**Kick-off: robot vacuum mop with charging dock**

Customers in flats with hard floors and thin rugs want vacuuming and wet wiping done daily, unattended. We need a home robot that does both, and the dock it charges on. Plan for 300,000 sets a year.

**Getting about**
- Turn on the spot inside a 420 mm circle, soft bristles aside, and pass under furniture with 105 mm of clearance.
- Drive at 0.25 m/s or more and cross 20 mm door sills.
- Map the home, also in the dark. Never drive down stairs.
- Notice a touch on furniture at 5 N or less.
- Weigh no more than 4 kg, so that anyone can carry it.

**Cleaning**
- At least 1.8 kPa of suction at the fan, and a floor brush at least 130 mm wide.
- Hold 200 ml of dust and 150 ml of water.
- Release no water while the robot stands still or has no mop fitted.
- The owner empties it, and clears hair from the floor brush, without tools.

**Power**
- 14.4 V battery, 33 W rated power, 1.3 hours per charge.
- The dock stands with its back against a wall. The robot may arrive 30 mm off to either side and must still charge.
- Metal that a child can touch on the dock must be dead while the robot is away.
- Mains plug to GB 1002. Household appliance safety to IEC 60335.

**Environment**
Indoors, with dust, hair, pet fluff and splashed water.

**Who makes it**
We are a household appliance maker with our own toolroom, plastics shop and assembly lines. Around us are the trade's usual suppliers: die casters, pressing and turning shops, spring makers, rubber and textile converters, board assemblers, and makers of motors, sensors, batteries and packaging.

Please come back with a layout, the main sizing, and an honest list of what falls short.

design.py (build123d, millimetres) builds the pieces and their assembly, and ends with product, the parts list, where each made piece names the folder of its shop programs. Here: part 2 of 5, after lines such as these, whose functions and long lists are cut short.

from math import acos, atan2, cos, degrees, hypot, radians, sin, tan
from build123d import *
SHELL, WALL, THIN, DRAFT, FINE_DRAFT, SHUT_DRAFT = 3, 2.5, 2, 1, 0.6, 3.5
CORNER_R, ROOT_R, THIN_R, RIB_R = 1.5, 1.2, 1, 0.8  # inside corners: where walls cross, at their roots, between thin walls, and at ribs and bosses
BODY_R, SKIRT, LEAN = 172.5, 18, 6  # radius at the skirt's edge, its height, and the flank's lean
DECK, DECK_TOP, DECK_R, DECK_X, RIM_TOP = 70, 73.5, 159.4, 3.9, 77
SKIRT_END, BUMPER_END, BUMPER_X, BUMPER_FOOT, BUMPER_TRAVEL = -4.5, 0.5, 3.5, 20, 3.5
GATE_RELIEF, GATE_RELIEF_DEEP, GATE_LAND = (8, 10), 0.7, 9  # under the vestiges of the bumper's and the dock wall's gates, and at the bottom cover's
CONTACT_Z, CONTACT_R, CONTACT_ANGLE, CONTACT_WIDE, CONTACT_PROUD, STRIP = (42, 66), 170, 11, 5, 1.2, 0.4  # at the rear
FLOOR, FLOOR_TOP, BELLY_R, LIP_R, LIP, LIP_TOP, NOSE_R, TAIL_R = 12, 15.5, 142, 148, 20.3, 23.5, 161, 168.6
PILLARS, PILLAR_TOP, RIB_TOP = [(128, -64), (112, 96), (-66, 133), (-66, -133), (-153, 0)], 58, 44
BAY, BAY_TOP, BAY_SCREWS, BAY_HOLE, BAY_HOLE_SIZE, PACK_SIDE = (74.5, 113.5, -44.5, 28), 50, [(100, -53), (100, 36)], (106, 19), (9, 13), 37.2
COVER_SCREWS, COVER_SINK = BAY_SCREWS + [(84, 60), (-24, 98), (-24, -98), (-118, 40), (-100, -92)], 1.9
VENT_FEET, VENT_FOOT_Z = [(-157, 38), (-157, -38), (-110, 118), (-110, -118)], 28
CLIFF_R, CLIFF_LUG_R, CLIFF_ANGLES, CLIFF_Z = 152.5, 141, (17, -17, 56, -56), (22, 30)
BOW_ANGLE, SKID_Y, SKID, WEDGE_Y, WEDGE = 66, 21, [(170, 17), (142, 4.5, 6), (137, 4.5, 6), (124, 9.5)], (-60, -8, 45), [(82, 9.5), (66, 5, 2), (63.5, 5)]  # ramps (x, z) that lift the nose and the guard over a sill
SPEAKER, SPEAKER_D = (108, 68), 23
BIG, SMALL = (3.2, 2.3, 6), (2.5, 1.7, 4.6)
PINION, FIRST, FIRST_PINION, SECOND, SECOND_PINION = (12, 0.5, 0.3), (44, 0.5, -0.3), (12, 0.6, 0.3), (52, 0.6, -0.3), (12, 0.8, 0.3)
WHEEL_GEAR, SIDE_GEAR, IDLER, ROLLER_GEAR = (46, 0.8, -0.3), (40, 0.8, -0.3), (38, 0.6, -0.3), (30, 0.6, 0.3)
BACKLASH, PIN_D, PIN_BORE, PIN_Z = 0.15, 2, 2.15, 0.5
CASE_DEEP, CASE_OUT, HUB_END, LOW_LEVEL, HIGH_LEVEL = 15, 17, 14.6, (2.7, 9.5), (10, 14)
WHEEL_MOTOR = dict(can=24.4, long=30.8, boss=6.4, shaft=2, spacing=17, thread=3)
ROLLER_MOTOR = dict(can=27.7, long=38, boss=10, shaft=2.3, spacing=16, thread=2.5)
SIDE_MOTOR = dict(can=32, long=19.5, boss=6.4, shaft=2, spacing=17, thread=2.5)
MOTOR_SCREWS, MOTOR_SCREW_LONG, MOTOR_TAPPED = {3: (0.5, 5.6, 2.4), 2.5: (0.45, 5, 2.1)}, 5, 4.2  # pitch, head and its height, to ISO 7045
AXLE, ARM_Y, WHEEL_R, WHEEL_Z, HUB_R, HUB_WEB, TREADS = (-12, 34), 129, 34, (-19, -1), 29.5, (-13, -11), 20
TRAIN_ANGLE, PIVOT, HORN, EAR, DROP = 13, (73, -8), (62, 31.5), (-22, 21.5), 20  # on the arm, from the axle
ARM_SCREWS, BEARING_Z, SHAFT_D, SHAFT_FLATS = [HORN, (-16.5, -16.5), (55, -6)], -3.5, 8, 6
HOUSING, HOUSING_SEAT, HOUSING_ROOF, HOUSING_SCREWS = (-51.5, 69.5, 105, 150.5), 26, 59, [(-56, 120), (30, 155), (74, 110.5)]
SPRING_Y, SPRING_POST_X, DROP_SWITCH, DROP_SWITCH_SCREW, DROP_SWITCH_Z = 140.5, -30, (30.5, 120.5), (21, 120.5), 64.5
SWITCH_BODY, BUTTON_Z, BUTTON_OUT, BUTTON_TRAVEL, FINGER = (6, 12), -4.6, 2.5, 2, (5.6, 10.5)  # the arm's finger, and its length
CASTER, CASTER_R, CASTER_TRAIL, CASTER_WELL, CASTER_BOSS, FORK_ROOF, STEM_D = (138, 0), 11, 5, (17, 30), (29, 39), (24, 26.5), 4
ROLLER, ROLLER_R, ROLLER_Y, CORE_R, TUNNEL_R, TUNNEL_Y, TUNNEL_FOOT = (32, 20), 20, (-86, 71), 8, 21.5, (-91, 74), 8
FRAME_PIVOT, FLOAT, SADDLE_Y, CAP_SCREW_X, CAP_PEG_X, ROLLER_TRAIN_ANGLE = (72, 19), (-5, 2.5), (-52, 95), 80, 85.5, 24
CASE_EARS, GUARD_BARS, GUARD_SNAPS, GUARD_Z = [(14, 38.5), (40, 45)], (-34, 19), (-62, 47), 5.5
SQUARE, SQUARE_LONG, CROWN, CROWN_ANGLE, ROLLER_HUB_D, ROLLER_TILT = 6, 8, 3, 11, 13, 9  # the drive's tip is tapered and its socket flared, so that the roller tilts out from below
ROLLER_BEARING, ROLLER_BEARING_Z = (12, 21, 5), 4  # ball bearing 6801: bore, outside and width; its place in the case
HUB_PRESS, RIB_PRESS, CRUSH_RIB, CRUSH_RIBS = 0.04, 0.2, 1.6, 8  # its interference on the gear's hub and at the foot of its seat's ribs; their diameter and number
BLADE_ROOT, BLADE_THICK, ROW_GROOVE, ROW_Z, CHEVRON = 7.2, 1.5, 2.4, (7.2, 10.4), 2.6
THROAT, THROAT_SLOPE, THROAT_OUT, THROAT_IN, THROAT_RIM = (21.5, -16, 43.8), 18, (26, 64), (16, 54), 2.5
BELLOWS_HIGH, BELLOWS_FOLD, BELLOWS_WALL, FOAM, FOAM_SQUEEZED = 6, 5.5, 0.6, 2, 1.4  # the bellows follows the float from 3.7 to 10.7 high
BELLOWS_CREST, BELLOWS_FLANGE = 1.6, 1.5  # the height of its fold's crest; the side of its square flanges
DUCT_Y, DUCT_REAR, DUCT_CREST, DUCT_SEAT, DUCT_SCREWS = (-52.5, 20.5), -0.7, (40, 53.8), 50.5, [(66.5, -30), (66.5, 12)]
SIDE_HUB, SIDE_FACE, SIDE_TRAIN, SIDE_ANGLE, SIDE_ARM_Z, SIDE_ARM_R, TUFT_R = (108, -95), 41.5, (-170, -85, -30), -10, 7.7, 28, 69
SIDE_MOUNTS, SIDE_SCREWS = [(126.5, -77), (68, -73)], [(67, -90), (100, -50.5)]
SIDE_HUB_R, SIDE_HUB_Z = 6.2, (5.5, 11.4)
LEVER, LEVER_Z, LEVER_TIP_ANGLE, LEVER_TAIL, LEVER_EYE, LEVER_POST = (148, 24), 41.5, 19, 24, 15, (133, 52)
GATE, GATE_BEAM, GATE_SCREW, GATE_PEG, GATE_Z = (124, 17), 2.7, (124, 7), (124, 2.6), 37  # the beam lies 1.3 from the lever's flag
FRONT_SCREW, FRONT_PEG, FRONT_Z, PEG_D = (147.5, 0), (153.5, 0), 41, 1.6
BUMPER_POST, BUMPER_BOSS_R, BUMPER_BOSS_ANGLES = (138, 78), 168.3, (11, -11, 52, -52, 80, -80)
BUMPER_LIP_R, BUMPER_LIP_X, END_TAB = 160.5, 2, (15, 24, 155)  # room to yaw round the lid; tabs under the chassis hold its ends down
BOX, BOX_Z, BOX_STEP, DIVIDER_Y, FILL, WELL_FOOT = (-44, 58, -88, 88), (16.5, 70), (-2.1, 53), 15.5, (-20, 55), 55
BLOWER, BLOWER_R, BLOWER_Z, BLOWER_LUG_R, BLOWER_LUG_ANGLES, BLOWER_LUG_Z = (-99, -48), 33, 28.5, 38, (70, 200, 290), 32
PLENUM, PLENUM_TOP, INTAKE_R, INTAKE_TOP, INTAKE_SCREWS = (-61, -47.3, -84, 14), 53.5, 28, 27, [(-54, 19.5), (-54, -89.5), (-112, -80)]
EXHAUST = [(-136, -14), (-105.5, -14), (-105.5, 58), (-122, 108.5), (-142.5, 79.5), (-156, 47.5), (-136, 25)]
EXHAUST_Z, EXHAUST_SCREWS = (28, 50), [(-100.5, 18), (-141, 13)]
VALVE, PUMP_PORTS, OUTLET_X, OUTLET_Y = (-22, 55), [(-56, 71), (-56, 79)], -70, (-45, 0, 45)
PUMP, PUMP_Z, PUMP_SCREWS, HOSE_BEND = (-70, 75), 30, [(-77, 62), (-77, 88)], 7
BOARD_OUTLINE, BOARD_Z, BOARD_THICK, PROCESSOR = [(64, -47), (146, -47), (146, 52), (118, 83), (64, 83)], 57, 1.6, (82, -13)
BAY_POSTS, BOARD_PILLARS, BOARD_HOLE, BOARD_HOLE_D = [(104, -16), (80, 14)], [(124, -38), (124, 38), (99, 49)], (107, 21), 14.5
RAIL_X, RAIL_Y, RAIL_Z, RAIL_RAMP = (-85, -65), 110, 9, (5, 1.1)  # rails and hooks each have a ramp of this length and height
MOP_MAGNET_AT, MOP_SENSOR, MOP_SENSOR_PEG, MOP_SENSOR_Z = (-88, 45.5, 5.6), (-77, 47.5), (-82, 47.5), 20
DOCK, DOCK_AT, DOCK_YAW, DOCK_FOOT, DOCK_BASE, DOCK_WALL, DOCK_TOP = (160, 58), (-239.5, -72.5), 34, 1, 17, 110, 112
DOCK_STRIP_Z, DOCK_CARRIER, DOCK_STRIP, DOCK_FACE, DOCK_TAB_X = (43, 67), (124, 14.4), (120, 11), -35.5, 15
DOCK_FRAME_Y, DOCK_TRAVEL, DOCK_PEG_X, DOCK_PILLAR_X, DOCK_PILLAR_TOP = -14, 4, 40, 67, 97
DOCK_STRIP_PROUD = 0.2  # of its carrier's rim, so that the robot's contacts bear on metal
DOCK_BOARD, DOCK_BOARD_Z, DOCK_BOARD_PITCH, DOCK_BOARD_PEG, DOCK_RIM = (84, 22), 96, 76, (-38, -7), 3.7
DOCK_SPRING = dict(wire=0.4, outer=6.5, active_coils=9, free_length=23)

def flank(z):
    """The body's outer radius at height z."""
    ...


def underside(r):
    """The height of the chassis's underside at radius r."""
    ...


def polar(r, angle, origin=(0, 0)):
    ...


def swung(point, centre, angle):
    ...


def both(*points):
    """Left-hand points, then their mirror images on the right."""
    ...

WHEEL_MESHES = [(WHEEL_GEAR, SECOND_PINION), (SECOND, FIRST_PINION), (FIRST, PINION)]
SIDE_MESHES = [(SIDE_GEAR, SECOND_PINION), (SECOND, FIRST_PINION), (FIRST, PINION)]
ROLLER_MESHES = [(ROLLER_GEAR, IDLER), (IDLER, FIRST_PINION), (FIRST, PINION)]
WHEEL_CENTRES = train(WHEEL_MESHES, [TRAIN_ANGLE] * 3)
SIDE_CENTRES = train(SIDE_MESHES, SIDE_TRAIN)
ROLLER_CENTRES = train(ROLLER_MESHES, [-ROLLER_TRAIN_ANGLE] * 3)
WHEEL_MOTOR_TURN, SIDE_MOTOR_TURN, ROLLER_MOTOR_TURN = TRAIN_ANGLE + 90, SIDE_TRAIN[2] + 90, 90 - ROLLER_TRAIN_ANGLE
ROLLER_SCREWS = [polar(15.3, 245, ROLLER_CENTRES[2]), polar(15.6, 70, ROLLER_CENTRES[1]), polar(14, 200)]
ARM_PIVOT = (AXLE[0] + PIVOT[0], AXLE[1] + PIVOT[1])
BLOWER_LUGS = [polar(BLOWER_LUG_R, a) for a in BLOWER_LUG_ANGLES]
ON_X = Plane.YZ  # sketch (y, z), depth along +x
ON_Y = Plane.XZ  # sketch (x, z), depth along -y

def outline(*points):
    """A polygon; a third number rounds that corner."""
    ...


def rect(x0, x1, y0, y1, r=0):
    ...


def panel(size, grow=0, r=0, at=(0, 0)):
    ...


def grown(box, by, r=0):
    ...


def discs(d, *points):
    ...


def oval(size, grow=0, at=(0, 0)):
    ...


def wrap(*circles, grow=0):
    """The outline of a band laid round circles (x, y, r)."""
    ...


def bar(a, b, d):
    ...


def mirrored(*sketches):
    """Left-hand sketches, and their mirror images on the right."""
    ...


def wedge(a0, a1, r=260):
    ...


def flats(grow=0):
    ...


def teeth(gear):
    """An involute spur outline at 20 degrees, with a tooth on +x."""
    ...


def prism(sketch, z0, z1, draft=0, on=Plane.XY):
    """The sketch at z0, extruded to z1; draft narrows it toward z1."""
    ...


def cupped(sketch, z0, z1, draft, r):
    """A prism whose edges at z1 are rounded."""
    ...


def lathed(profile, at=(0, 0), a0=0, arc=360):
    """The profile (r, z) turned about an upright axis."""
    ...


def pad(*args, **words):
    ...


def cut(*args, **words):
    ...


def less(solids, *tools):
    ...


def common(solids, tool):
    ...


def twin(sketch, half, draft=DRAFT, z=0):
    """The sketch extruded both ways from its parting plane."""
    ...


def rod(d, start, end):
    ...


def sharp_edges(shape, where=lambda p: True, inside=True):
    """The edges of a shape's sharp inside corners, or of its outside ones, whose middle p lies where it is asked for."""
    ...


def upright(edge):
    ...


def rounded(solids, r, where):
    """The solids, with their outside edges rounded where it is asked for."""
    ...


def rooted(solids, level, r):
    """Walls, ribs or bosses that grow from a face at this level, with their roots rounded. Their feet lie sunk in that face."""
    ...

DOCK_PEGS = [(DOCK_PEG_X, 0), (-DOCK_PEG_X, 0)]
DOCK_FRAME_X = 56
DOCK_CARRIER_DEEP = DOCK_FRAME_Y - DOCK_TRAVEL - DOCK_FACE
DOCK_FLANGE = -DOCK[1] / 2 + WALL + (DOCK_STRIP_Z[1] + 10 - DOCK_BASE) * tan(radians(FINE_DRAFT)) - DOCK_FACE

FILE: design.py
def make_strip_carrier():
    """Its face on z = 0, its depth along +z."""
    with BuildPart() as carrier:
        for end in (DOCK_STRIP_PROUD, DOCK_CARRIER_DEEP):
            pad(oval(DOCK_CARRIER), DOCK_FLANGE, end, FINE_DRAFT)
        pad(panel((90, DOCK_CARRIER[1] + 5), r=1), DOCK_FLANGE, DOCK_FLANGE + THIN)
        add(cupped(oval(DOCK_CARRIER, -1.5), DOCK_CARRIER_DEEP, THIN, FINE_DRAFT, RIB_R), mode=Mode.SUBTRACT)
        cut(oval(DOCK_STRIP, 0.15), 0, STRIP)
        cut([panel((5, 1.2), at=(s * DOCK_TAB_X, s * (DOCK_STRIP[1] / 2 - 0.55))) for s in (1, -1)], 0, THIN + 1)
        pad(discs(4.2, *DOCK_PEGS), THIN, DOCK_FRAME_Y - DOCK_FACE + 4, FINE_DRAFT)  # guide the springs
        pad(discs(DOCK_SPRING["outer"] - 2 * DOCK_SPRING["wire"] + 0.08, *DOCK_PEGS), THIN, THIN + 1.5)  # grip their end coils
    return carrier.part


def make_dock_frame():
    """The upright plate behind the strips: its front on z = 0, y upward."""
    screws = [(s * DOCK_BOARD_PITCH / 2, DOCK_BOARD_Z) for s in (1, -1)]
    peg = (DOCK_BOARD_PEG[0], DOCK_BOARD_Z + DOCK_BOARD_PEG[1])
    with BuildPart() as frame:
        pad(rect(-DOCK_FRAME_X, DOCK_FRAME_X, DOCK_FOOT + WALL, DOCK_WALL - 0.3), 0, -THIN)
        pad([rect(x - 0.6, x + 0.6, 10, DOCK_WALL - 6) for x in (-52, -20, 20, 52)], -THIN, -THIN - 3)
        pad(discs(SMALL[2], *screws), 0, 3)
        pad(discs(SMALL[2], *screws), -THIN, -THIN - 2)
        pad(discs(3.6, peg), 0, 3)
        pad(discs(2.54, peg), 3, 3 + BOARD_THICK)
        pad(discs(2.54, peg), 3 + BOARD_THICK, 3.8 + BOARD_THICK, 25)
        cut(discs(SMALL[1], *screws), 3, -2.7)
        cut([discs(4.3, *[(x, z) for x, _ in DOCK_PEGS for z in DOCK_STRIP_Z]), rect(-10, 10, 20, DOCK_BOARD_Z + 11, 3)], 0, -THIN)
    return frame.part


# Chassis: all of it
def belly():
    """All that lies under the chassis."""
    return lathed([(0, -30), (0, FLOOR), (BELLY_R, FLOOR, CORNER_R + SHELL), (LIP_R, LIP, CORNER_R), (300, LIP), (300, -30)])


def roller_hole():
    return outline((1.5, -97, 3), (63, -97, 3), (63, 71.5), (76.5, 71.5), (76.5, 93.2), (1.5, 93.2, 3))


def speaker_holes():
    return discs(4.2, SPEAKER, *[polar(6.4, 60 * k, SPEAKER) for k in range(6)])


def blower_screws():
    return [(BLOWER[0] + x, BLOWER[1] + y) for x, y in BLOWER_LUGS]


def rail_windows():
    (long, high), x = RAIL_RAMP, RAIL_X[0]
    over = prism(outline((x - long, RAIL_Z - 2 * high), (x + long, RAIL_Z), (0, RAIL_Z), (0, DECK), (x - long, DECK)), -BODY_R, BODY_R, on=ON_Y)
    return common(prism(mirrored(rect(x - 1.3, RAIL_X[1] + 1.3, RAIL_Y - 5.8, RAIL_Y + 0.8)), LIP_TOP + 0.5, RAIL_Z - 2, 3), over)


def chassis_bosses():
    """Place, height, screw size, and how deep the screw goes."""
    cap_top = FRAME_PIVOT[1] + 2.15
    return ([(p, HOUSING_SEAT, BIG, 7) for p in both(*HOUSING_SCREWS)] + [(p, VENT_FOOT_Z, BIG, 7) for p in VENT_FEET] + [(p, SIDE_FACE - CASE_OUT, BIG, 7.5) for p in SIDE_MOUNTS]
            + [(p, BLOWER_LUG_Z, BIG, 7.5) for p in blower_screws()] + [(p, EXHAUST_Z[0], BIG, 7.5) for p in EXHAUST_SCREWS] + [(p, PUMP_Z - 1, BIG, 7.5) for p in PUMP_SCREWS]
            + [((CAP_SCREW_X, y), cap_top, SMALL, 4.5) for y in SADDLE_Y] + [(polar(CLIFF_LUG_R, a), LIP_TOP, SMALL, 5.3) for a in CLIFF_ANGLES] + [(MOP_SENSOR, MOP_SENSOR_Z, SMALL, 5.3)])


def ring_wall(r, a0, a1, top, root=0):
    """A wall that stands on the lip from one angle to another, with the radius of its inner root."""
    foot = [(r - 2 * root, LIP_TOP - 0.5), (r - 2 * root, LIP_TOP), (r, LIP_TOP, root)] if root else [(r, LIP_TOP - 0.5), (r, LIP_TOP)]
    profile = [*foot, (r + 0.5, top), (r + SHELL - 0.5, top), (r + SHELL, LIP_TOP), (r + SHELL, LIP_TOP - 0.5)]
    return common(lathed(profile, a0=a0 - 2, arc=a1 - a0 + 4), prism(wedge(a0, a1), LIP_TOP - 1, DECK, FINE_DRAFT))


def floor_boss(d, at, top, draft=DRAFT):
    """A boss on the chassis. Its root is rounded where it stands on the flat of the floor or of the rear lip."""
    inner, outer = hypot(*at) - d / 2 - 1, hypot(*at) + d / 2 + 1
    level = FLOOR_TOP if outer < BELLY_R - 2.5 else LIP_TOP if inner > LIP_R + 1 and at[0] < 0 else None
    return rooted(prism(discs(d, at), level, top, draft), level, RIB_R) if level else prism(discs(d, at), FLOOR + 1, top, draft)


def make_chassis():
    root = FLOOR + 1
    x0, x1, y0, y1 = HOUSING
    cliffs = [Rot(0, 0, a) for a in CLIFF_ANGLES]
    well_r, well_top = CASTER_WELL
    seat_room = grown(HOUSING, -2.8, 2)
    ledge = AXLE[1] + swung(EAR, PIVOT, DROP)[1] - 5.3
    with BuildPart() as chassis:
        add(lathed([(0, FLOOR), (NOSE_R, FLOOR), (NOSE_R, LIP_TOP), (LIP_R - 1.3, LIP_TOP, 4), (BELLY_R - 1.3, FLOOR_TOP, 2), (0, FLOOR_TOP)]))
        pad((discs(2 * TAIL_R) & rect(-200, -12, -200, 200)) - discs(2 * (NOSE_R - 2)), FLOOR, LIP_TOP)
        pad((discs(2 * (flank(LIP_TOP) - SHELL)) & wedge(-6, 6)) - discs(2 * (NOSE_R - 2)), LIP, LIP_TOP)  # ends the bumper's stroke
        # Inner walls behind the flanks, round the box, under the scanner and round the speaker
        high = [rect(-48.5, -45.5, 26, 102), rect(-48.5, -45.5, -102, -89.5), rect(-48.5, -8, 89.5, 92.5), rect(-48.5, 0, -92.5, -89.5), rect(-48.5, 10, 99, 102), rect(-117, 10, -102, -99)]
        high += mirrored(outline((-92.5, 116), (-89.5, 116), (-89.5, 135), (-92.5, 133)), rect(-101, -64.5, 115, 118), outline((-67.5, 116), (-64.5, 116), (-64.5, 148.7), (-67.5, 147.4)))
        low = [rect(-102.5, -46, 38.5, 41.5), bar((-108.5, 97), (-47, 97), SHELL), rect(-95, -92.5, -11, 56), rect(-71, -68.5, -17, 54), rect(-102.5, -63, -1, 1.5), rect(-102.5, -62, 25, 27.5),
               outline((80, 106), (118.2, 106), (115.4, 109), (80, 109)), outline((98.5, 77), (101.5, 79.4), (101.5, 108), (98.5, 108))]
        walls = prism(high, root, WELL_FOOT - 1.5, FINE_DRAFT) + prism(low, root, RIB_TOP, FINE_DRAFT) + ring_wall(160.6, 98, 128, 66) + ring_wall(160.6, 232, 262, 66) + ring_wall(152.5, 168, 225, 38)
        walls += less(prism(discs(SPEAKER_D + 6, SPEAKER), root, RIB_TOP, FINE_DRAFT), prism(discs(SPEAKER_D + 0.8, SPEAKER), RIB_TOP, root, FINE_DRAFT))
        # Seats of the wheel housings and of the ducts, battery bay, caster well and pillars
        walls += [s for seat, room in zip(mirrored(grown(HOUSING, 0.25, 5)), mirrored(seat_room)) for s in less(prism(seat, root, HOUSING_SEAT, DRAFT), prism(room, HOUSING_SEAT, root, DRAFT))]
        walls += less(prism(outline(*EXHAUST), root, EXHAUST_Z[0], DRAFT), prism(exhaust_inside(), EXHAUST_Z[0], root, DRAFT)) + prism([rect(64, 67, -36, 30), discs(6.2, *DUCT_SCREWS)], root, DUCT_SEAT, FINE_DRAFT)
        walls += cupped(grown(BAY, WALL, 4.5), root, BAY_TOP + WALL, DRAFT, THIN_R + WALL) + cupped(discs(2 * (well_r + WALL), CASTER), root, well_top + WALL, DRAFT, THIN_R + WALL) + prism(discs(11.5, *PILLARS), root, PILLAR_TOP, DRAFT)
        add(walls)
        inboard = lambda p: p.X < -15 or hypot(p.X, p.Y) < NOSE_R - 0.1
        in_seat = lambda p: x0 + 2 < p.X < x1 - 2 and y0 + 2 < abs(p.Y) < y1 - 2 or hypot(p.X - SPEAKER[0], p.Y - SPEAKER[1]) < SPEAKER_D / 2 + 1
        fillet(sharp_edges(chassis.part, inboard).filter_by(upright), CORNER_R)
        fillet(sharp_edges(chassis.part, lambda p: inboard(p) and not in_seat(p) and FLOOR_TOP - 0.1 < p.Z < LIP_TOP + 0.1).filter_by(upright, reverse=True), ROOT_R)
        # Wall behind the bumper, notched for the levers, the front sensor and the side drive, and walls behind the bumper's ends
        notches = prism([rect(-200, 76, -200, 200), wedge(-50, -32), rect(140, 180, -16.5, 16.5)], DECK, LIP_TOP - 1, FINE_DRAFT) + prism([wedge(11, 24), wedge(-24, -11)], DECK, LEVER_Z - 3, FINE_DRAFT)
        add(less(ring_wall(NOSE_R - SHELL, -70, 70, DECK - 0.3, ROOT_R), notches) + ring_wall(NOSE_R - SHELL, 83, 96, 56, ROOT_R) + ring_wall(NOSE_R - SHELL, 264, 277, 56, ROOT_R))
        # Ribs on the floor, the arms' drop stops, saddles of the brush frame, guides and stops of the box, water spigots and bosses
        ribs = [rect(65, 77, y - 1, y + 1) for y in (-25, 0, 23)] + [rect(111, 113, 29, 55.5), rect(99, 126, 48, 50), rect(114, 132, -30, -28), rect(114, 132, 22.5, 24.5)]
        gussets = [rect(118.8, 134, 60, 62), rect(-150, -135, -16, -14), rect(-150, -134, -41, -39)]
        seats = rooted(prism(ribs, FLOOR_TOP, LIP_TOP - 0.5, FINE_DRAFT), FLOOR_TOP, RIB_R) + prism(gussets, root, LIP_TOP - 0.5, FINE_DRAFT)
        seats += prism(mirrored(rect(x0 + 1, -35.6, ARM_Y + 1, ARM_Y + 4)), root, ledge, DRAFT)
        seats += prism([rect(FRAME_PIVOT[0] - 5, CAP_SCREW_X - 1.5, y - 1.5, y + 1.5) for y in SADDLE_Y], root, FRAME_PIVOT[1] + 2.15, DRAFT)
        guides = prism(mirrored(*[rect(x - 1.2, x + 1.2, BOX[3] - 0.35, BOX[3] + 2.8) for x in (-32, -14)]), root, 31, DRAFT)
        seats += [s for guide in guides for s in less([guide], prism(outline((0, 23), (BOX[3] - 0.5, 23), (BOX[3] + 3, 32), (-BOX[3] - 3, 32), (0.5 - BOX[3], 23)), -40, 0, on=ON_X))]
        seats += prism([rect(-38, -8, y - 0.75, y + 0.75) for y in (-70, 0, 70)], root, BOX_Z[0])
        seats += [s for y in (-60, 30) for s in prism(outline((-1.8, root), (-1.65, 20.5), (-0.6, 23), (0.6, 23), (0.8, root)), -y - 5, -y + 5, on=ON_Y)]
        seats += lathed([(0, root), (2.25, root), (2.15, 20.3), (1.8, 21), (0, 21)], VALVE) + prism(discs(3.6, *PUMP_PORTS), root, 20.5, FINE_DRAFT) + prism(discs(4.2, *both(LEVER_POST)), root, LEVER_Z - 2.5, FINE_DRAFT)
        seats += prism(discs(7, *both(LEVER)), root, LEVER_Z - 3, DRAFT) + [s for p in BOARD_PILLARS for s in floor_boss(8, p, BOARD_Z)] + [s for p in COVER_SCREWS for s in floor_boss(SMALL[2] + 0.3, p, 20)]
        seats += [s for p, top, screw, _ in chassis_bosses() for s in floor_boss(screw[2] + 0.3, p, top, FINE_DRAFT)]
        add(seats)
        add(belly(), mode=Mode.SUBTRACT)
        posts = rooted(prism(discs(SMALL[2] + 0.4, *BAY_POSTS), BAY_TOP + WALL, BOARD_Z, DRAFT), BAY_TOP + WALL, RIB_R) + prism(discs(SMALL[2], *both(GATE_SCREW)), well_top + 1, GATE_Z, DRAFT) + prism(discs(SMALL[2] + 0.2, FRONT_SCREW), well_top + 1, FRONT_Z, DRAFT)
        posts += rooted(prism(discs(8.6, CASTER), well_top + WALL, CASTER_BOSS[1], DRAFT), well_top + WALL, ROOT_R) + prism(discs(4.6, *both(LEVER)), LEVER_Z - 3, LEVER_Z + 3.2) + prism(discs(2.4, *both(LEVER_POST)), LEVER_Z - 2.5, LEVER_Z + 3)
        # Pegs that clock the light gates, the front and mop sensors and the pivot caps
        posts += prism(bar(MOP_SENSOR, MOP_SENSOR_PEG, 2.8), root, MOP_SENSOR_Z, DRAFT) + prism(bar(*both(GATE_SCREW), 2.6), well_top + 1, GATE_Z, DRAFT) + prism(bar(FRONT_SCREW, FRONT_PEG, 2.8), well_top + 1, FRONT_Z, DRAFT)
        posts += prism([bar((CAP_SCREW_X, y), (CAP_PEG_X, y), 2.8) for y in SADDLE_Y], root, FRAME_PIVOT[1] + 2.15, DRAFT)
        add(posts + [s for places, z in ((both(GATE_PEG), GATE_Z), ([FRONT_PEG], FRONT_Z), ([MOP_SENSOR_PEG], MOP_SENSOR_Z), ([(CAP_PEG_X, y) for y in SADDLE_Y], FRAME_PIVOT[1] + 2.15)) for s in prism(discs(PEG_D, *places), z, z + 1.6)])
        # Under the floor: bumper posts, mop rails and catches, bosses that need more depth
        deep = [(p, top - depth - 2.2, screw) for p, top, screw, depth in chassis_bosses() if top - depth - 2.2 < underside(hypot(*p) + 1.2)]
        add(prism(discs(3.6, *both(BUMPER_POST)), LIP, SKIRT - 0.5)
            + [s for p, z, screw in deep for s in prism(discs(screw[2], p), min(underside(hypot(*p) + 3), LIP) + 0.3, z, DRAFT)]
            + prism(mirrored(rect(*RAIL_X, RAIL_Y - 4.4, RAIL_Y + 2.3)), FLOOR, RAIL_Z - 2.2, DRAFT)
            + prism(mirrored(outline((-153.9, 27.9), (-148.5, 26), (-147, 26), (-147, 29.7), (-153.9, 29.7))), LIP, 8.5, FINE_DRAFT))
        # Rooms and openings
        add(cupped(grown(BAY, 0, 2), FLOOR, BAY_TOP, DRAFT, THIN_R) + cupped(discs(2 * well_r, CASTER), FLOOR, well_top, DRAFT, THIN_R) + prism(discs(7.6, *PILLARS), FLOOR, PILLAR_TOP - WALL, DRAFT) + prism(discs(5, *BOARD_PILLARS), FLOOR, BOARD_Z - 7.5, DRAFT)
            + prism(discs(3.4, *DUCT_SCREWS), FLOOR, DUCT_SEAT - 7.5, FINE_DRAFT) + prism(discs(SMALL[1], *DUCT_SCREWS), DUCT_SEAT, DUCT_SEAT - 5.5)
            + prism([turn * panel((9.8, 20.8), r=1, at=(CLIFF_R, 0)) for turn in cliffs], LIP_TOP + THIN, CLIFF_Z[0]), mode=Mode.SUBTRACT)
        pad(discs(8, CASTER), well_top, CASTER_BOSS[0])
        wheel_hole = seat_room - rect(x0, -35.4, ARM_Y - 0.3, y1)
        add(prism(mirrored(wheel_hole), HOUSING_SEAT, FLOOR - 1, DRAFT) + prism(roller_hole(), FLOOR_TOP + THIN, FLOOR, FINE_DRAFT) + prism(discs(13.4, SIDE_HUB), LIP_TOP + 0.5, FLOOR - 1, DRAFT)
            + prism([turn * panel((6, 16), r=1, at=(CLIFF_R, 0)) for turn in cliffs], LIP, CLIFF_Z[0]) + rail_windows()
            + prism([speaker_holes(), discs(BIG[0], *INTAKE_SCREWS)], FLOOR, FLOOR_TOP) + prism(panel(BAY_HOLE_SIZE, at=BAY_HOLE), BAY_TOP, BAY_TOP + WALL)
            + prism([panel((4.3, 6), at=(FRAME_PIVOT[0], y)) for y in SADDLE_Y], FRAME_PIVOT[1] + 2.15, FRAME_PIVOT[1] - 2, DRAFT)
            + [s for side in (1, -1) for s in rod(4.1, (ARM_PIVOT[0], side * (y0 - 1), ARM_PIVOT[1]), (ARM_PIVOT[0], side * (y1 + 1), ARM_PIVOT[1]))], mode=Mode.SUBTRACT)
        # Holes
        pilots = [s for p, top, screw, depth in chassis_bosses() for s in prism(discs(screw[1], p), top + 7, min(top - depth - 0.5, underside(hypot(*p) + 1.2) + THIN))]
        stem_bore = [(0, CASTER_BOSS[0]), (2.6, CASTER_BOSS[0]), (STEM_D / 2 + 0.1, CASTER_BOSS[0] + 1), (STEM_D / 2 + 0.1, CASTER_BOSS[1]), (0, CASTER_BOSS[1])]
        pilots += prism(discs(SMALL[1], *both(LEVER)), LEVER_Z + 3.2, LEVER_Z - 4) + prism(discs(4, *both(LEVER)), FLOOR, LEVER_Z - 6, DRAFT)
        add(pilots + prism(discs(BIG[0], *PILLARS), PILLAR_TOP - WALL, PILLAR_TOP) + prism(discs(SMALL[1], *BAY_POSTS, *BOARD_PILLARS), BOARD_Z, BAY_TOP + 1.3) + prism(discs(SMALL[1], *COVER_SCREWS), FLOOR, 18.3)
            + prism(discs(SMALL[1], *both(GATE_SCREW), FRONT_SCREW), FRONT_Z, well_top + 1.2) + lathed(stem_bore, CASTER) + prism(discs(1.4, VALVE, *PUMP_PORTS), FLOOR, 21), mode=Mode.SUBTRACT)
    return chassis.part


def cover_dish(inside=True, lap=0):
    """The bottom cover before its openings, or all that its outside encloses. Ahead of the wheels it rises to its rim in one ramp."""
    under, rim = FLOOR - SHELL, [(NOSE_R - 0.2, LIP - SHELL), (NOSE_R, LIP)]
    stern = [(0, under), (BELLY_R + 1.6, under, 3), (LIP_R + 1.6, LIP - SHELL, CORNER_R), *rim, *([(LIP_R + 0.2, LIP, WALL), (BELLY_R + 0.2, FLOOR, CORNER_R), (0, FLOOR)] if inside else [(0, LIP)])]
    bow = [(0, under), (BELLY_R - 2, under, 10), *rim, *([(NOSE_R - 1.7, LIP), (NOSE_R - 1.8, LIP - 1.1), (BELLY_R + 0.2, FLOOR), (0, FLOOR)] if inside else [(0, LIP)])]
    return lathed(bow, a0=-BOW_ANGLE - lap, arc=2 * (BOW_ANGLE + lap)) + lathed(stern, a0=BOW_ANGLE - lap, arc=360 - 2 * (BOW_ANGLE - lap))


def runners(profile, places, wide):
    """Ribs of one profile (x, z) along the way of travel."""
    top = max(p[1] for p in profile)
    return [s for y in places for s in common(prism(outline(*profile), -y - wide, -y + wide, on=ON_Y), prism(panel((400, wide), at=(0, y)), top + 1, 0, FINE_DRAFT))]


def make_bottom_cover():
    """A dish under the chassis that shuts the battery in."""
    under = FLOOR - SHELL
    with BuildPart() as cover:
        add(cover_dish())
        add(runners([*SKID, (BELLY_R - 3, under + 1), (NOSE_R - 3, SKIRT - 0.4), (SKID[0][0], SKIRT - 0.4)], (SKID_Y, -SKID_Y), SHELL))
        add(runners([*WEDGE, (WEDGE[-1][0] - 0.1, WEDGE[0][1])], WEDGE_Y, WALL))
        pad(rect(-GATE_LAND / 2, GATE_LAND / 2, NOSE_R - 2, NOSE_R + 0.2), LIP, LIP - SHELL)  # flat land on which the gate is trimmed
        pad([rect(85, 109, y, y + s * 1.2) for y, s in ((BAY[2] + 0.2, 1), (BAY[3] - 0.2, -1))], FLOOR, FLOOR + 1.5)
        openings = [roller_hole(), discs(2 * CASTER_WELL[0], CASTER), wrap((*SIDE_HUB, SIDE_ARM_R + 2.5), (130, -114, 38)), discs(7.5, *INTAKE_SCREWS), discs(8, *both(HOUSING_SCREWS[1]), *VENT_FEET), rect(-170, -141.5, -42, 42, 2),
                    discs(7.6, *PILLARS[1:4]), bar(PILLARS[0], SIDE_HUB, 7.6), *[bar(a, b, 9) for a, b in manifold_runs() + [PUMP_PORTS]], *[Rot(0, 0, a) * panel((9, 19), r=2, at=(CLIFF_R, 0)) for a in CLIFF_ANGLES],
                    *mirrored(rect(-48.5, 67, 108.2, 147.5, 2), rect(END_TAB[0] - 6, 30, END_TAB[2] - 2.5, 170, 1), rect(RAIL_X[0] - 22, RAIL_X[1] + 3, RAIL_Y - 8.5, RAIL_Y + 3.5, 2), bar((BUMPER_POST[0] - BUMPER_TRAVEL, BUMPER_POST[1]), (160, BUMPER_POST[1]), 10))]
        cut(openings, LIP, under, FINE_DRAFT)
        cut([speaker_holes(), discs(SMALL[0], *COVER_SCREWS)], under, FLOOR)
        cut(discs(4.8, *COVER_SCREWS), under, under + COVER_SINK)
    return cover.part


# Gears and gear cases: the motor's face on z = 0, the cover at +z, teeth and pins in grease
def tip_radius(gear):
    return gear[1] * (gear[0] / 2 + 1 + gear[2])


def case_circles(meshes, centres):
    return [(*c, round(tip_radius(mesh[0])) + 3.2) for mesh, c in zip(meshes, centres)] + [(*centres[3], 13.7)]


def motor_holes(motor, centre=(0, 0), turn=0):
    return [polar(s * motor["spacing"] / 2, turn, centre) for s in (1, -1)]


def gear_tray(circles, centres, motor, turn):
    screws = motor_holes(motor, centres[3], turn)
    pad(wrap(*circles), 0, CASE_DEEP, DRAFT)
    add(cupped(wrap(*circles, grow=-THIN), CASE_DEEP, THIN, DRAFT, THIN_R), mode=Mode.SUBTRACT)
    cut([discs(PIN_D - 0.02, *centres[1:3]), discs(motor["boss"] + 0.1, centres[3]), discs(motor["thread"] + 0.2, *screws)], 0, THIN)
    cut(discs(MOTOR_SCREWS[3][1] + 0.3, *screws), THIN + THIN_R, THIN, 3)  # spot faces for the motor's screws


def tray_bosses(screws):
    pad(discs(SMALL[2] + 0.6, *screws), 0, CASE_DEEP, DRAFT)
    cut(discs(SMALL[1], *screws), CASE_DEEP, CASE_DEEP - 6.2)
    cut(discs(2.5, *screws), 0, CASE_DEEP - 7.6, DRAFT)


def gear_cover(sketch, centres, screws, ear=SMALL[2] + 1):
    pad(sketch + discs(ear, *screws), CASE_DEEP, CASE_OUT)
    cut([discs(PIN_D + 0.08, *centres[1:3]), discs(SMALL[0], *screws)], CASE_DEEP, CASE_OUT)


def dished(gear, z0, z1, hub, web=THIN, r=0):
    """A toothed rim on a web; r rounds the corners of a deep dish."""
    pad(teeth(gear), z0, z1)
    dish = discs(2 * (tip_radius(gear) - 2.25 * gear[1] - 1.8)) - discs(hub)
    for face, floor in ((z0, (z0 + z1 - web) / 2), (z1, (z0 + z1 + web) / 2)):
        add(cupped(dish, face, floor, 3, r) if r else prism(dish, face, floor, 3), mode=Mode.SUBTRACT)


def motor_shaft(d, grow=0):
    return discs(d + grow) & rect(-d, (d + grow) / 2 - 0.4, -d, d)


def make_pinion(shaft):
    with BuildPart() as pinion:
        pad(teeth(PINION), 2.5, 7.5)
        cut(motor_shaft(shaft, -0.04), 2.5, 7.5)
    return pinion.part


def make_first_gear():
    with BuildPart() as gear:
        dished(FIRST, 3, 7, 9.4)
        pad(teeth(FIRST_PINION), 7, HUB_END)
        pad(discs(4.4), THIN + 0.2, 3)
        cut(discs(PIN_BORE), THIN, CASE_DEEP)
    return gear.part

def make_second_gear():
    with BuildPart() as gear:
        dished(SECOND, *HIGH_LEVEL, 12.4)
        pad(teeth(SECOND_PINION), THIN + 0.2, HIGH_LEVEL[0])
        cut(discs(12.5) - discs(5), HIGH_LEVEL[1], HIGH_LEVEL[1] - 1)
        pad(discs(5), HIGH_LEVEL[1], HUB_END)
        cut(discs(PIN_BORE), THIN, CASE_DEEP)
    return gear.part


def make_idler():
    with BuildPart() as gear:
        dished(IDLER, *HIGH_LEVEL, 5)
        pad(discs(4.8), HIGH_LEVEL[0], THIN + 0.2, FINE_DRAFT)
        pad(discs(4.8), HIGH_LEVEL[1], HUB_END)
        cut(discs(PIN_BORE), THIN, CASE_DEEP)
    return gear.part


def make_wheel_gear():
    with BuildPart() as gear:
        dished(WHEEL_GEAR, *LOW_LEVEL, 10, 2.2, THIN_R)
        pad(discs(10), LOW_LEVEL[0], BEARING_Z + 5, 3)
        pad(discs(10), LOW_LEVEL[1], HIGH_LEVEL[0] + 0.1, 3)
        pad(discs(SHAFT_D), BEARING_Z, CASE_DEEP + 0.1)
        pad(flats(), BEARING_Z, HUB_WEB[1] + 0.1, FINE_DRAFT)
        cut(discs(4.8), CASE_DEEP + 0.1, -0.8, DRAFT)
        cut(discs(BIG[1]), HUB_WEB[1], -2.6)
    return gear.part


SIDE_SHAFT_END = SIDE_FACE - 7.5


def make_side_gear():
    with BuildPart() as gear:
        dished(SIDE_GEAR, *LOW_LEVEL, 10, 2.2, THIN_R)
        pad(discs(10), THIN + 0.2, LOW_LEVEL[0])
        pad(discs(SHAFT_D), 0.2, THIN + 0.2)
        pad(discs(9.2), LOW_LEVEL[1], CASE_DEEP - 0.2, FINE_DRAFT)
        pad(discs(SHAFT_D + 0.35), CASE_DEEP - 0.2, SIDE_SHAFT_END - 4, FINE_DRAFT)
        pad(flats(), SIDE_SHAFT_END - 4, SIDE_SHAFT_END - 0.1, FINE_DRAFT)
        cut(discs(4.8), 0.2, SIDE_SHAFT_END - 10.2, DRAFT)
        cut(discs(BIG[1]), SIDE_SHAFT_END, SIDE_SHAFT_END - 8.4)
    return gear.part


def make_roller_gear():
    socket = lambda grow: Rot(0, 0, 45) * panel((SQUARE + 0.35, SQUARE + 0.35), grow)
    bore, _, wide = ROLLER_BEARING
    with BuildPart() as gear:
        pad(teeth(ROLLER_GEAR), *HIGH_LEVEL)
        pad(discs(bore + 2), HIGH_LEVEL[0], ROLLER_BEARING_Z + wide, 3)  # shoulder for the bearing's inner ring
        pad(discs(bore + HUB_PRESS), ROLLER_BEARING_Z + wide, ROLLER_BEARING_Z)
        pad(discs(bore + HUB_PRESS), ROLLER_BEARING_Z, -THIN, DRAFT)
        add(rooted(prism(discs(ROLLER_HUB_D), HIGH_LEVEL[1], CASE_DEEP - 0.2), HIGH_LEVEL[1], 0.6))
        flare = prism(socket(CROWN * tan(radians(CROWN_ANGLE))), -THIN, CROWN - THIN, CROWN_ANGLE)
        add(common(flare, prism(discs(bore - 2), -THIN, CROWN, DRAFT)), mode=Mode.SUBTRACT)
        cut(socket(0), CROWN - THIN, SQUARE_LONG - THIN, FINE_DRAFT)
        add(cupped(discs(9), CASE_DEEP, SQUARE_LONG, DRAFT, THIN_R), mode=Mode.SUBTRACT)
    return gear.part


def arm_circles():
    return case_circles(WHEEL_MESHES, WHEEL_CENTRES) + [(*PIVOT, 4.5)]


def horn_outline():
    return wrap((*WHEEL_CENTRES[3], 11), (*HORN, 3.6))


def make_right_gear_arm():
    with BuildPart() as arm:
        pad(horn_outline() + wrap((-13, 12.5, 5), (*EAR, 3)), 0, THIN)
        gear_tray(arm_circles(), WHEEL_CENTRES, WHEEL_MOTOR, WHEEL_MOTOR_TURN)
        tray_bosses(ARM_SCREWS)
        pad(bar((EAR[0], EAR[1] + 1), (-16, 15.6), 3.8), THIN, 8, DRAFT)
        pad(discs(8.6, PIVOT), THIN, CASE_DEEP, DRAFT)
        add(common(rooted(prism(discs(8.8, PIVOT), 0, HOUSING[2] + SHELL + 0.5 - ARM_Y, DRAFT), 0, THIN_R), prism(wrap(*arm_circles()), 0, -ARM_Y / 5, DRAFT)))
        add(rooted(prism(discs(20), 0, BEARING_Z - 1.5, DRAFT), 0, THIN_R))
        pad(discs(FINGER[0], HORN), 0, -FINGER[1], DRAFT)  # works the drop switch in the last 3 mm of the wheel's drop
        cut(discs(3, HORN), -FINGER[1], 0, DRAFT)
        add(lathed([(0, BEARING_Z), (7.98, BEARING_Z), (7.98, BEARING_Z + 3), (8.1, BEARING_Z + 5), (8.4, THIN), (0, THIN)]), mode=Mode.SUBTRACT)  # seat and lead-in of the 688 bearing
        cut(discs(13.2), BEARING_Z, BEARING_Z - 1.5, 3)
        cut(discs(5.2, PIVOT), CASE_DEEP, -17.5, DRAFT)
        cut(discs(3.96, PIVOT), -15, -25)
    return arm.part


def make_left_gear_arm():
    return mirror(make_right_gear_arm(), Plane.XZ)


def make_right_arm_cover():
    with BuildPart() as cover:
        gear_cover(wrap(*arm_circles(), grow=-0.25) + horn_outline(), WHEEL_CENTRES, ARM_SCREWS, 6.9)
        pad(discs(12.4), CASE_DEEP, HIGH_LEVEL[0] + 0.3, DRAFT)
        cut(discs(SHAFT_D + 0.3), HIGH_LEVEL[0], CASE_DEEP + 0.7, FINE_DRAFT)
        pad(discs(8, PIVOT), CASE_OUT, HOUSING[3] - SHELL - 0.4 - ARM_Y)
        cut(discs(4.25, PIVOT), CASE_DEEP, CASE_OUT + 2)
        cut(discs(SMALL[2] + 0.2, *ARM_SCREWS), CASE_OUT, CASE_OUT - 1)
    return cover.part


def make_left_arm_cover():
    return mirror(make_right_arm_cover(), Plane.XZ)


def hub_skin():
    """The drum's outside (r, z), crowned for draft."""
    return [(HUB_R - 0.15, WHEEL_Z[0]), (HUB_R, sum(WHEEL_Z) / 2), (HUB_R - 0.15, WHEEL_Z[1])]


def hub_lugs():
    """They key the tyre, which doesn't stick to acetal."""
    return twin([Rot(0, 0, 36 * k + 18) * rect(HUB_R - 1.5, HUB_R + 1, -1.5, 1.5) for k in range(10)], 6, z=sum(WHEEL_Z) / 2)


def make_wheel_hub():
    low, high = HUB_WEB
    with BuildPart() as hub:
        add(lathed([(0, low), (HUB_R - 2.2, low), (HUB_R - 2, WHEEL_Z[0]), *hub_skin(), (HUB_R - 2, WHEEL_Z[1]), (HUB_R - 2.2, high), (0, high)]))
        pad(discs(10.8), high, BEARING_Z - 0.15, DRAFT)
        pad([Rot(0, 0, 60 * k) * rect(4.8, HUB_R - 1.5, -0.7, 0.7) for k in range(6)], high, high + 3)
        fillet(sharp_edges(hub.part, lambda p: p.Z < high + 2), THIN_R)
        add(hub_lugs())
        cut(flats(0.1), BEARING_Z, high, FINE_DRAFT)
        cut(discs(BIG[0]), low, high)
    return hub.part


def make_tyre():
    middle = sum(WHEEL_Z) / 2
    with BuildPart() as tyre:
        add(lathed([*hub_skin(), (WHEEL_R - 2.2, WHEEL_Z[1]), (WHEEL_R - 2, middle), (WHEEL_R - 2.2, WHEEL_Z[0])]))
        add(hub_lugs(), mode=Mode.SUBTRACT)
        for row, end in enumerate(WHEEL_Z):
            blocks = [Rot(0, 0, 360 / TREADS * (k + row / 2)) * outline((WHEEL_R - 3, -3.4), (WHEEL_R + 1, -2.4), (WHEEL_R + 1, 2.4), (WHEEL_R - 3, 3.4)) for k in range(TREADS)]
            add(common(prism(blocks, middle, end, DRAFT), lathed([(0, middle), (WHEEL_R, middle), (WHEEL_R - 0.15, end, 1), (0, end)])))
    return tyre.part


def horn_opening():
    """The arm's horn and its screw swing in it."""
    return rect(20, HOUSING[1] - 3.4, HOUSING[2] + 3.4, HOUSING[3] - 3.4, 2)


def housing_room():
    arch = prism(discs(2 * (WHEEL_R + 0.9), AXLE), -HOUSING[2], -HOUSING[3], on=ON_Y)
    well = common(prism(rect(HOUSING[0] + 6, 30, HOUSING[2] + SHELL + 0.1, ARM_Y + 0.1), HOUSING_ROOF - 25, DECK_TOP, FINE_DRAFT), arch)
    return cupped(grown(HOUSING, -SHELL, 2), HOUSING_SEAT, HOUSING_ROOF, FINE_DRAFT, ROOT_R) + rounded(well, THIN_R, lambda p: p.Z > HOUSING_ROOF) + prism(horn_opening(), HOUSING_ROOF, HOUSING_ROOF - THIN)


def motor_notch():
    return prism(rect(21, ARM_PIVOT[0] - 3.6, HOUSING[2] - 3, HOUSING[2] + 5.2), HOUSING_ROOF + WALL, HOUSING_SEAT, 3)


def make_left_wheel_housing():
    x0, x1, y0, y1 = HOUSING
    roof = HOUSING_ROOF + WALL
    with BuildPart() as housing:
        pad(grown(HOUSING, 0, 5), HOUSING_SEAT, roof, FINE_DRAFT)
        add(common(prism(rect(x0 + 6, 30, y0 + 0.45, ARM_Y + 2), HOUSING_ROOF, DECK_TOP, FINE_DRAFT), prism(discs(2 * (WHEEL_R + 3), AXLE), -y0, -y1, on=ON_Y)))
        pad([bar((x, y), (min(max(x, x0 + 3), x1 - 3), min(y, y1 - 3)), 7) for x, y in HOUSING_SCREWS], HOUSING_SEAT, HOUSING_SEAT + WALL)
        add(housing_room(), mode=Mode.SUBTRACT)
        fork = rect(15, DROP_SWITCH[0] + 0.5, DROP_SWITCH[1] - 8.1, DROP_SWITCH[1] + 8.1) - panel(SWITCH_BODY, 0.15, at=DROP_SWITCH)  # backs the drop switch
        cut(horn_opening() + rect(SPRING_POST_X + 8, 25, SPRING_Y - 4, SPRING_Y + 4) + rect(16, 25, ARM_Y - 0.4, SPRING_Y) - fork, HOUSING_ROOF, roof)
        add(motor_notch(), mode=Mode.SUBTRACT)
        add(prism(discs(4.4, (SPRING_POST_X, SPRING_Y)), roof, DECK - 0.5, FINE_DRAFT) + prism(discs(SMALL[2], DROP_SWITCH_SCREW), roof, DROP_SWITCH_Z, DRAFT) + prism(discs(SMALL[2], DROP_SWITCH_SCREW), HOUSING_ROOF, HOUSING_ROOF - 1.6)
            + prism(rect(AXLE[0] - 1, AXLE[0] + 0.6, ARM_Y + 3, ARM_Y + 8), HOUSING_ROOF, AXLE[1] + arm_circles()[0][2] / cos(radians(3.6)) + 0.02))  # the arm's top stop
        add(prism(discs(SMALL[1], DROP_SWITCH_SCREW), DROP_SWITCH_Z, HOUSING_ROOF - 0.4) + prism(discs(BIG[0], *HOUSING_SCREWS), HOUSING_SEAT, HOUSING_SEAT + WALL)
            + rod(4.1, (ARM_PIVOT[0], y0 - 1, ARM_PIVOT[1]), (ARM_PIVOT[0], y1 + 1, ARM_PIVOT[1])), mode=Mode.SUBTRACT)
    return housing.part


def make_right_wheel_housing():
    return mirror(make_left_wheel_housing(), Plane.XZ)


def on_side_case(points):
    return [(x - SIDE_HUB[0], SIDE_HUB[1] - y) for x, y in points]


def make_side_gear_case():
    with BuildPart() as case:
        gear_tray(case_circles(SIDE_MESHES, SIDE_CENTRES), SIDE_CENTRES, SIDE_MOTOR, SIDE_MOTOR_TURN)
        tray_bosses(on_side_case(SIDE_SCREWS))
        cut(discs(SHAFT_D + 0.2), 0, THIN)
    return case.part


def make_side_gear_cover():
    mounts = on_side_case(SIDE_MOUNTS)
    with BuildPart() as cover:
        gear_cover(wrap(*case_circles(SIDE_MESHES, SIDE_CENTRES), grow=-0.25) + bar(mounts[0], (0, 0), 7.4) + bar(mounts[1], SIDE_CENTRES[2], 7.4), SIDE_CENTRES, on_side_case(SIDE_SCREWS))
        pad(discs(12.6), CASE_OUT, SIDE_FACE - FLOOR, FINE_DRAFT)
        cut(discs(SHAFT_D + 0.6), CASE_DEEP, SIDE_FACE - FLOOR, FINE_DRAFT)
        cut(discs(BIG[0], *mounts), CASE_DEEP, CASE_OUT)
    return cover.part


TUFT_ROOT = (SIDE_ARM_R - 8, 2.2)


def side_hub_skin():
    """The hub's outside (r, z), crowned for draft."""
    return [(SIDE_HUB_R - 0.1, SIDE_HUB_Z[0]), (SIDE_HUB_R, SIDE_ARM_Z), (SIDE_HUB_R - 0.1, SIDE_HUB_Z[1])]


def side_hub_room():
    """The hub before its holes, with three lugs that key the soft arms."""
    lugs = twin([Rot(0, 0, 120 * k + 60) * rect(SIDE_HUB_R - 1, SIDE_HUB_R + 1.8, -2, 2) for k in range(3)], 1, z=SIDE_ARM_Z)
    return lathed([(0, SIDE_HUB_Z[0]), *side_hub_skin(), (0, SIDE_HUB_Z[1])]) + lugs


def make_side_brush_hub():
    """It takes the drive's flats and the screw."""
    with BuildPart() as hub:
        add(side_hub_room())
        cut(flats(0.1), SIDE_HUB_Z[1], SIDE_FACE - SIDE_SHAFT_END, FINE_DRAFT)
        cut(discs(BIG[0]), SIDE_HUB_Z[0], SIDE_ARM_Z)
    return hub.part


def make_side_brush():
    low, high = SIDE_HUB_Z
    with BuildPart() as brush:
        add(lathed([(3.2, low), (3.3, 3.6), (7.5, 4.4), (10, SIDE_ARM_Z), (9.2, high, 1), (3.2, high)]))
        add([s for k in range(3) for s in rod(4.2, (*polar(7, 120 * k), SIDE_ARM_Z), (*polar(SIDE_ARM_R, 120 * k), SIDE_ARM_Z))])
        add([s for k in range(3) for s in rod(TUFT_ROOT[1], (*polar(TUFT_ROOT[0], 120 * k), SIDE_ARM_Z), (*polar(SIDE_ARM_R + 1, 120 * k), SIDE_ARM_Z))], mode=Mode.SUBTRACT)
        add(side_hub_room(), mode=Mode.SUBTRACT)
    return brush.part


def make_tuft():
    # The bristles of a tuft as one solid
    with BuildPart() as tuft:
        sections = [Plane.YZ.offset(r) * Pos(0, z) * Face(Wire(Edge.make_ellipse(wide / 2, high / 2))) for r, z, wide, high in ((SIDE_ARM_R + 1, SIDE_ARM_Z, 2.6, 2.4), (45, 3.4, 5, 2), (TUFT_R, 0.8, 9, 1.6))]
        loft(sections, ruled=True)
        add(rod(TUFT_ROOT[1], (TUFT_ROOT[0], 0, SIDE_ARM_Z), (SIDE_ARM_R + 1, 0, SIDE_ARM_Z)))
    return tuft.part


# Roller module
def on_roller_case(points):
    return [(x - ROLLER[0], ROLLER[1] - z) for x, z in points]


def roller_circles():
    return case_circles(ROLLER_MESHES, ROLLER_CENTRES) + [(*on_roller_case([FRAME_PIVOT])[0], 3.4)]


def make_roller_gear_case():
    ears, (bore, outside, wide) = on_roller_case(CASE_EARS), ROLLER_BEARING
    mouth = ROLLER_BEARING_Z + wide + 0.4
    with BuildPart() as case:
        pad(bar(ears[0], (0, 0), 6) + bar(ears[1], ROLLER_CENTRES[1], 6), 0, THIN)
        gear_tray(roller_circles(), ROLLER_CENTRES, ROLLER_MOTOR, ROLLER_MOTOR_TURN)
        tray_bosses(ROLLER_SCREWS)
        web = wrap(*roller_circles(), grow=-THIN / 2) & Rot(0, 0, -20) * rect(0, 6, -20, 20)  # ties the bearing's boss squarely to both walls
        pad(discs(outside + 2 * THIN) + web, THIN, mouth, FINE_DRAFT)
        pad(discs(ROLLER_HUB_D + 4), 0, -THIN)
        # Seat of the 6801 bearing: crush ribs, a lead-in, and a shoulder for the outer ring; the narrow gap round the gear's hub keeps hair out
        cut(discs(outside + 0.3), mouth, ROLLER_BEARING_Z, FINE_DRAFT)
        pad(discs(CRUSH_RIB, *[polar((outside - RIB_PRESS + CRUSH_RIB) / 2, 360 * k / CRUSH_RIBS) for k in range(CRUSH_RIBS)]), ROLLER_BEARING_Z, mouth, FINE_DRAFT)
        cut(discs(outside + 0.6), mouth, mouth - 0.8, 30)
        add(cupped(discs(outside - 2), ROLLER_BEARING_Z, THIN, 3, RIB_R), mode=Mode.SUBTRACT)
        cut(discs(bore + 0.5), THIN, -THIN, DRAFT)
        cut(discs(SMALL[0], *ears), 0, THIN)
    return case.part


def make_roller_gear_cover():
    """It carries the left pivot, and two fingers that meet the floor at the ends of the frame's float."""
    fingers = on_roller_case([swung((x, FLOOR_TOP + WALL), FRAME_PIVOT, angle) for x, angle in ((-3, FLOAT[0]), (94, FLOAT[1]))])
    pivot = on_roller_case([FRAME_PIVOT])[0]
    with BuildPart() as cover:
        gear_cover(wrap(*roller_circles(), grow=-0.25) + bar(fingers[0], (0, -4), 2 * WALL) + bar(fingers[1], (pivot[0] + 3, -9), 2 * WALL), ROLLER_CENTRES, ROLLER_SCREWS)
        pad(discs(6, pivot), CASE_OUT, SADDLE_Y[1] - 1.8 - TUNNEL_Y[1], 3)
        pad(discs(4, pivot), CASE_OUT, SADDLE_Y[1] + 2.5 - TUNNEL_Y[1])
        cut(discs(2, pivot), CASE_DEEP, CASE_OUT + 4, DRAFT)
        cut(discs(ROLLER_HUB_D - 1.2), CASE_DEEP, CASE_DEEP + 0.5)  # clears the gear's gate
    return cover.part


THROAT_PLANE = Plane(THROAT, x_dir=(cos(radians(THROAT_SLOPE)), 0, sin(radians(THROAT_SLOPE))), z_dir=(-sin(radians(THROAT_SLOPE)), 0, cos(radians(THROAT_SLOPE))))


def throat_plan(size, lift=0):
    return panel((size[0] * cos(radians(THROAT_SLOPE)), size[1]), r=3, at=(THROAT[0] - lift * sin(radians(THROAT_SLOPE)), THROAT[1]))


def on_throat(x, lift):
    """The point (x, z) on the plane that lies so far above the frame's throat."""
    return x, THROAT[2] + lift / cos(radians(THROAT_SLOPE)) + (x - THROAT[0]) * tan(radians(THROAT_SLOPE))


def throat_crest(z, lift):
    """Where that plane reaches height z."""
    return THROAT[0] + (z - on_throat(THROAT[0], lift)[1]) / tan(radians(THROAT_SLOPE)), z


def arch(r):
    """Half a circle on walls that open by the draft."""
    foot = r / cos(radians(DRAFT)) + (ROLLER[1] - TUNNEL_FOOT) * tan(radians(DRAFT))
    with BuildSketch() as sketch:
        with BuildLine():
            CenterArc(ROLLER, r, DRAFT, 180 - 2 * DRAFT)
            Polyline(polar(r, 180 - DRAFT, ROLLER), (ROLLER[0] - foot, TUNNEL_FOOT), (ROLLER[0] + foot, TUNNEL_FOOT), polar(r, DRAFT, ROLLER))
        make_face()
    return sketch.sketch


def tunnel_room():
    y0, y1 = TUNNEL_Y
    return rounded(common(prism(arch(TUNNEL_R), -y0, -y1, on=ON_Y), prism(rect(0, 70, y0 + THIN, y1 - 1.7), TUNNEL_FOOT, 50, FINE_DRAFT)), THIN_R, lambda p: p.Z > TUNNEL_FOOT + 1)


def end_notch(half, y0, y1):
    return prism(outline((ROLLER[0] - half - 0.7, TUNNEL_FOOT - 1), (ROLLER[0] + half + 0.7, TUNNEL_FOOT - 1), (ROLLER[0] + half, ROLLER[1]), (ROLLER[0] - half, ROLLER[1])) + discs(2 * half, ROLLER), -y0, -y1, on=ON_Y)


SNAP_Z, SNAP_X = 20, TUNNEL_R + WALL + 1.2
SNAP_BARB = [(0.25, TUNNEL_FOOT), (0.1, SNAP_Z - 0.15), (-0.85, SNAP_Z + 0.8)]  # out from the frame's ledge, and z


def make_brush_frame():
    y0, y1 = TUNNEL_Y
    px, pz = FRAME_PIVOT
    with BuildPart() as frame:
        pad(arch(TUNNEL_R + WALL), -y0 + 1, -y1, on=ON_Y)
        cut(rect(-20, 90, y0 - 20, y0 + 0.45), 50, TUNNEL_FOOT - 1, FINE_DRAFT)
        add(less(prism(throat_plan((THROAT_OUT[0] + 0.6, THROAT_OUT[1] + 0.6)), 25, 50, DRAFT), prism(panel((80, 100)), 0, 30, on=THROAT_PLANE)))
        add([s for x, z in CASE_EARS for s in prism(rect(x - 2.3, x + 2.3, y1 - 7.5, y1 + 1), z - 8, z + 2.3, FINE_DRAFT)])
        cut(rect(-20, 90, y1, y1 + 5), 0, 60)
        pad([rect(ROLLER[0] + s * (SNAP_X - 2.4), ROLLER[0] + s * SNAP_X, y - 5, y + 5) for s in (1, -1) for y in GUARD_SNAPS], TUNNEL_FOOT, SNAP_Z, FINE_DRAFT)
        cheeks = [rect(ROLLER[0] + s * (SNAP_X - 2.4), ROLLER[0] + s * (SNAP_X + 1.7), y + e * 4.95, y + e * 6.6) for s in (1, -1) for e in (1, -1) for y in GUARD_SNAPS]
        pad(cheeks, TUNNEL_FOOT, SNAP_Z - 1, FINE_DRAFT)  # they hold the guard's hooks along the roller
        # Right pivot on its tongue
        heel, near = ROLLER[0] + TUNNEL_R + 0.5, SADDLE_Y[0] + 1.8
        pad(outline((heel, near), (px, near), (px, near + 3), (px - 9, near + 12), (heel, near + 12)), pz, pz + WALL)
        pad(outline((50, pz + 2), (px - 2, pz + 2), (50, pz + 14)), -near - 0.7, -near - 2.3, on=ON_Y)
        add(rod(4, (px, SADDLE_Y[0] - 2.5, pz), (px, near + 3, pz)))
        add(tunnel_room() + end_notch(ROLLER_HUB_D / 2 + 2.1, y1 - 4, y1 + 1) + end_notch(5.1, y0 - 1, y0 + 4), mode=Mode.SUBTRACT)
        cut(throat_plan([size - 2 * THROAT_RIM for size in THROAT_OUT]), 50, 24, DRAFT)
        cut(discs(SMALL[1], *CASE_EARS), -y1, -y1 + 5.5, on=ON_Y)
    return frame.part


def make_throat_bellows():
    """One thin fold of TPE, 20 Shore A, in a grade that bonds to ABS. Its two flanges are primed, and glued with cyanoacrylate to the floating frame and to the fixed duct."""
    middle, crest, rim = BELLOWS_HIGH / 2, BELLOWS_CREST / 2, lambda grow: panel(THROAT_OUT, grow, THROAT_RIM + 3 + grow)
    root, flange = middle - BELLOWS_FLANGE + BELLOWS_WALL, BELLOWS_FLANGE - THROAT_RIM
    lean = degrees(atan2(BELLOWS_FOLD - flange, root - crest))
    within = crest - BELLOWS_WALL * tan(radians(lean / 2))
    with BuildPart() as bellows:
        pad(rim(BELLOWS_FOLD), middle - crest, middle + crest)
        for s in (1, -1):
            pad(rim(BELLOWS_FOLD), middle + s * crest, middle + s * root, lean)
            pad(rim(flange), middle + s * root, middle + s * middle)
        cut(rim(BELLOWS_FOLD - BELLOWS_WALL), middle - within, middle + within)
        for s in (1, -1):
            cut(rim(BELLOWS_FOLD - BELLOWS_WALL), middle + s * within, middle + s * (middle - BELLOWS_FLANGE), lean)
        cut(rim(-THROAT_RIM), 0, BELLOWS_HIGH)
    return bellows.part


def duct_underside():
    """(x, z), from the foot of its rear wall to its tongue."""
    x, z = DUCT_CREST
    return [(DUCT_REAR + 2.2, FLOOR_TOP), (*on_throat(DUCT_REAR + 2.5, BELLOWS_HIGH), THIN_R), throat_crest(z, BELLOWS_HIGH), (x - 0.3, z, THIN_R), (x, DUCT_SEAT, THIN)]


def duct_width():
    """Its edges lean 3 degrees, for the mould to shut on."""
    return prism(rect(-20, 120, *DUCT_Y), FLOOR_TOP, DECK, 3)


def make_throat_duct():
    """A bridge over the brush frame. It holds the bellows' upper end and the gasket that the box stands on."""
    (x, z), front = DUCT_CREST, DUCT_SCREWS[0][0] + 3
    top = [(x + THIN, DUCT_SEAT + THIN, THIN_R), (x + THIN - 0.3, z + THIN, THIN), throat_crest(z + THIN, BELLOWS_HIGH + THIN), (*on_throat(DUCT_REAR + 0.3, BELLOWS_HIGH + THIN), THIN_R + THIN), (DUCT_REAR, FLOOR_TOP)]
    with BuildPart() as duct:
        pad(outline(*duct_underside(), (front, DUCT_SEAT), (front, DUCT_SEAT + THIN), *top), -DUCT_Y[1] - 1, -DUCT_Y[0] + 1, on=ON_Y)
        add(duct_width(), mode=Mode.INTERSECT)
        cut(throat_plan(THROAT_IN, BELLOWS_HIGH + 1), 58, 40, DRAFT)
        cut(discs(SMALL[0], *DUCT_SCREWS), DUCT_SEAT, DUCT_SEAT + THIN)
    return duct.part


def make_throat_gasket():
    with BuildPart() as gasket:
        pad(panel(THROAT_OUT, r=6) - panel(THROAT_IN, 0.5, 3), 0, FOAM)
    return gasket.part


ROLLER_HALF, ROLLER_MID = (ROLLER_Y[1] - ROLLER_Y[0]) / 2, sum(ROLLER_Y) / 2


def chevron(wide, short):
    """The plan of a bristle row, ending so far short of the roller's ends."""
    side = [(CHEVRON, short - ROLLER_HALF), (-CHEVRON, 0), (CHEVRON, ROLLER_HALF - short)]
    return outline(*[(x + wide / 2, y) for x, y in side], *[(x - wide / 2, y) for x, y in side[::-1]])


def blade_rebates():
    return prism([rect(s * BLADE_ROOT, s * (CORE_R + 3.5), 3.5 - ROLLER_HALF, ROLLER_HALF - 3.5) for s in (1, -1)], 0, BLADE_THICK / 2)
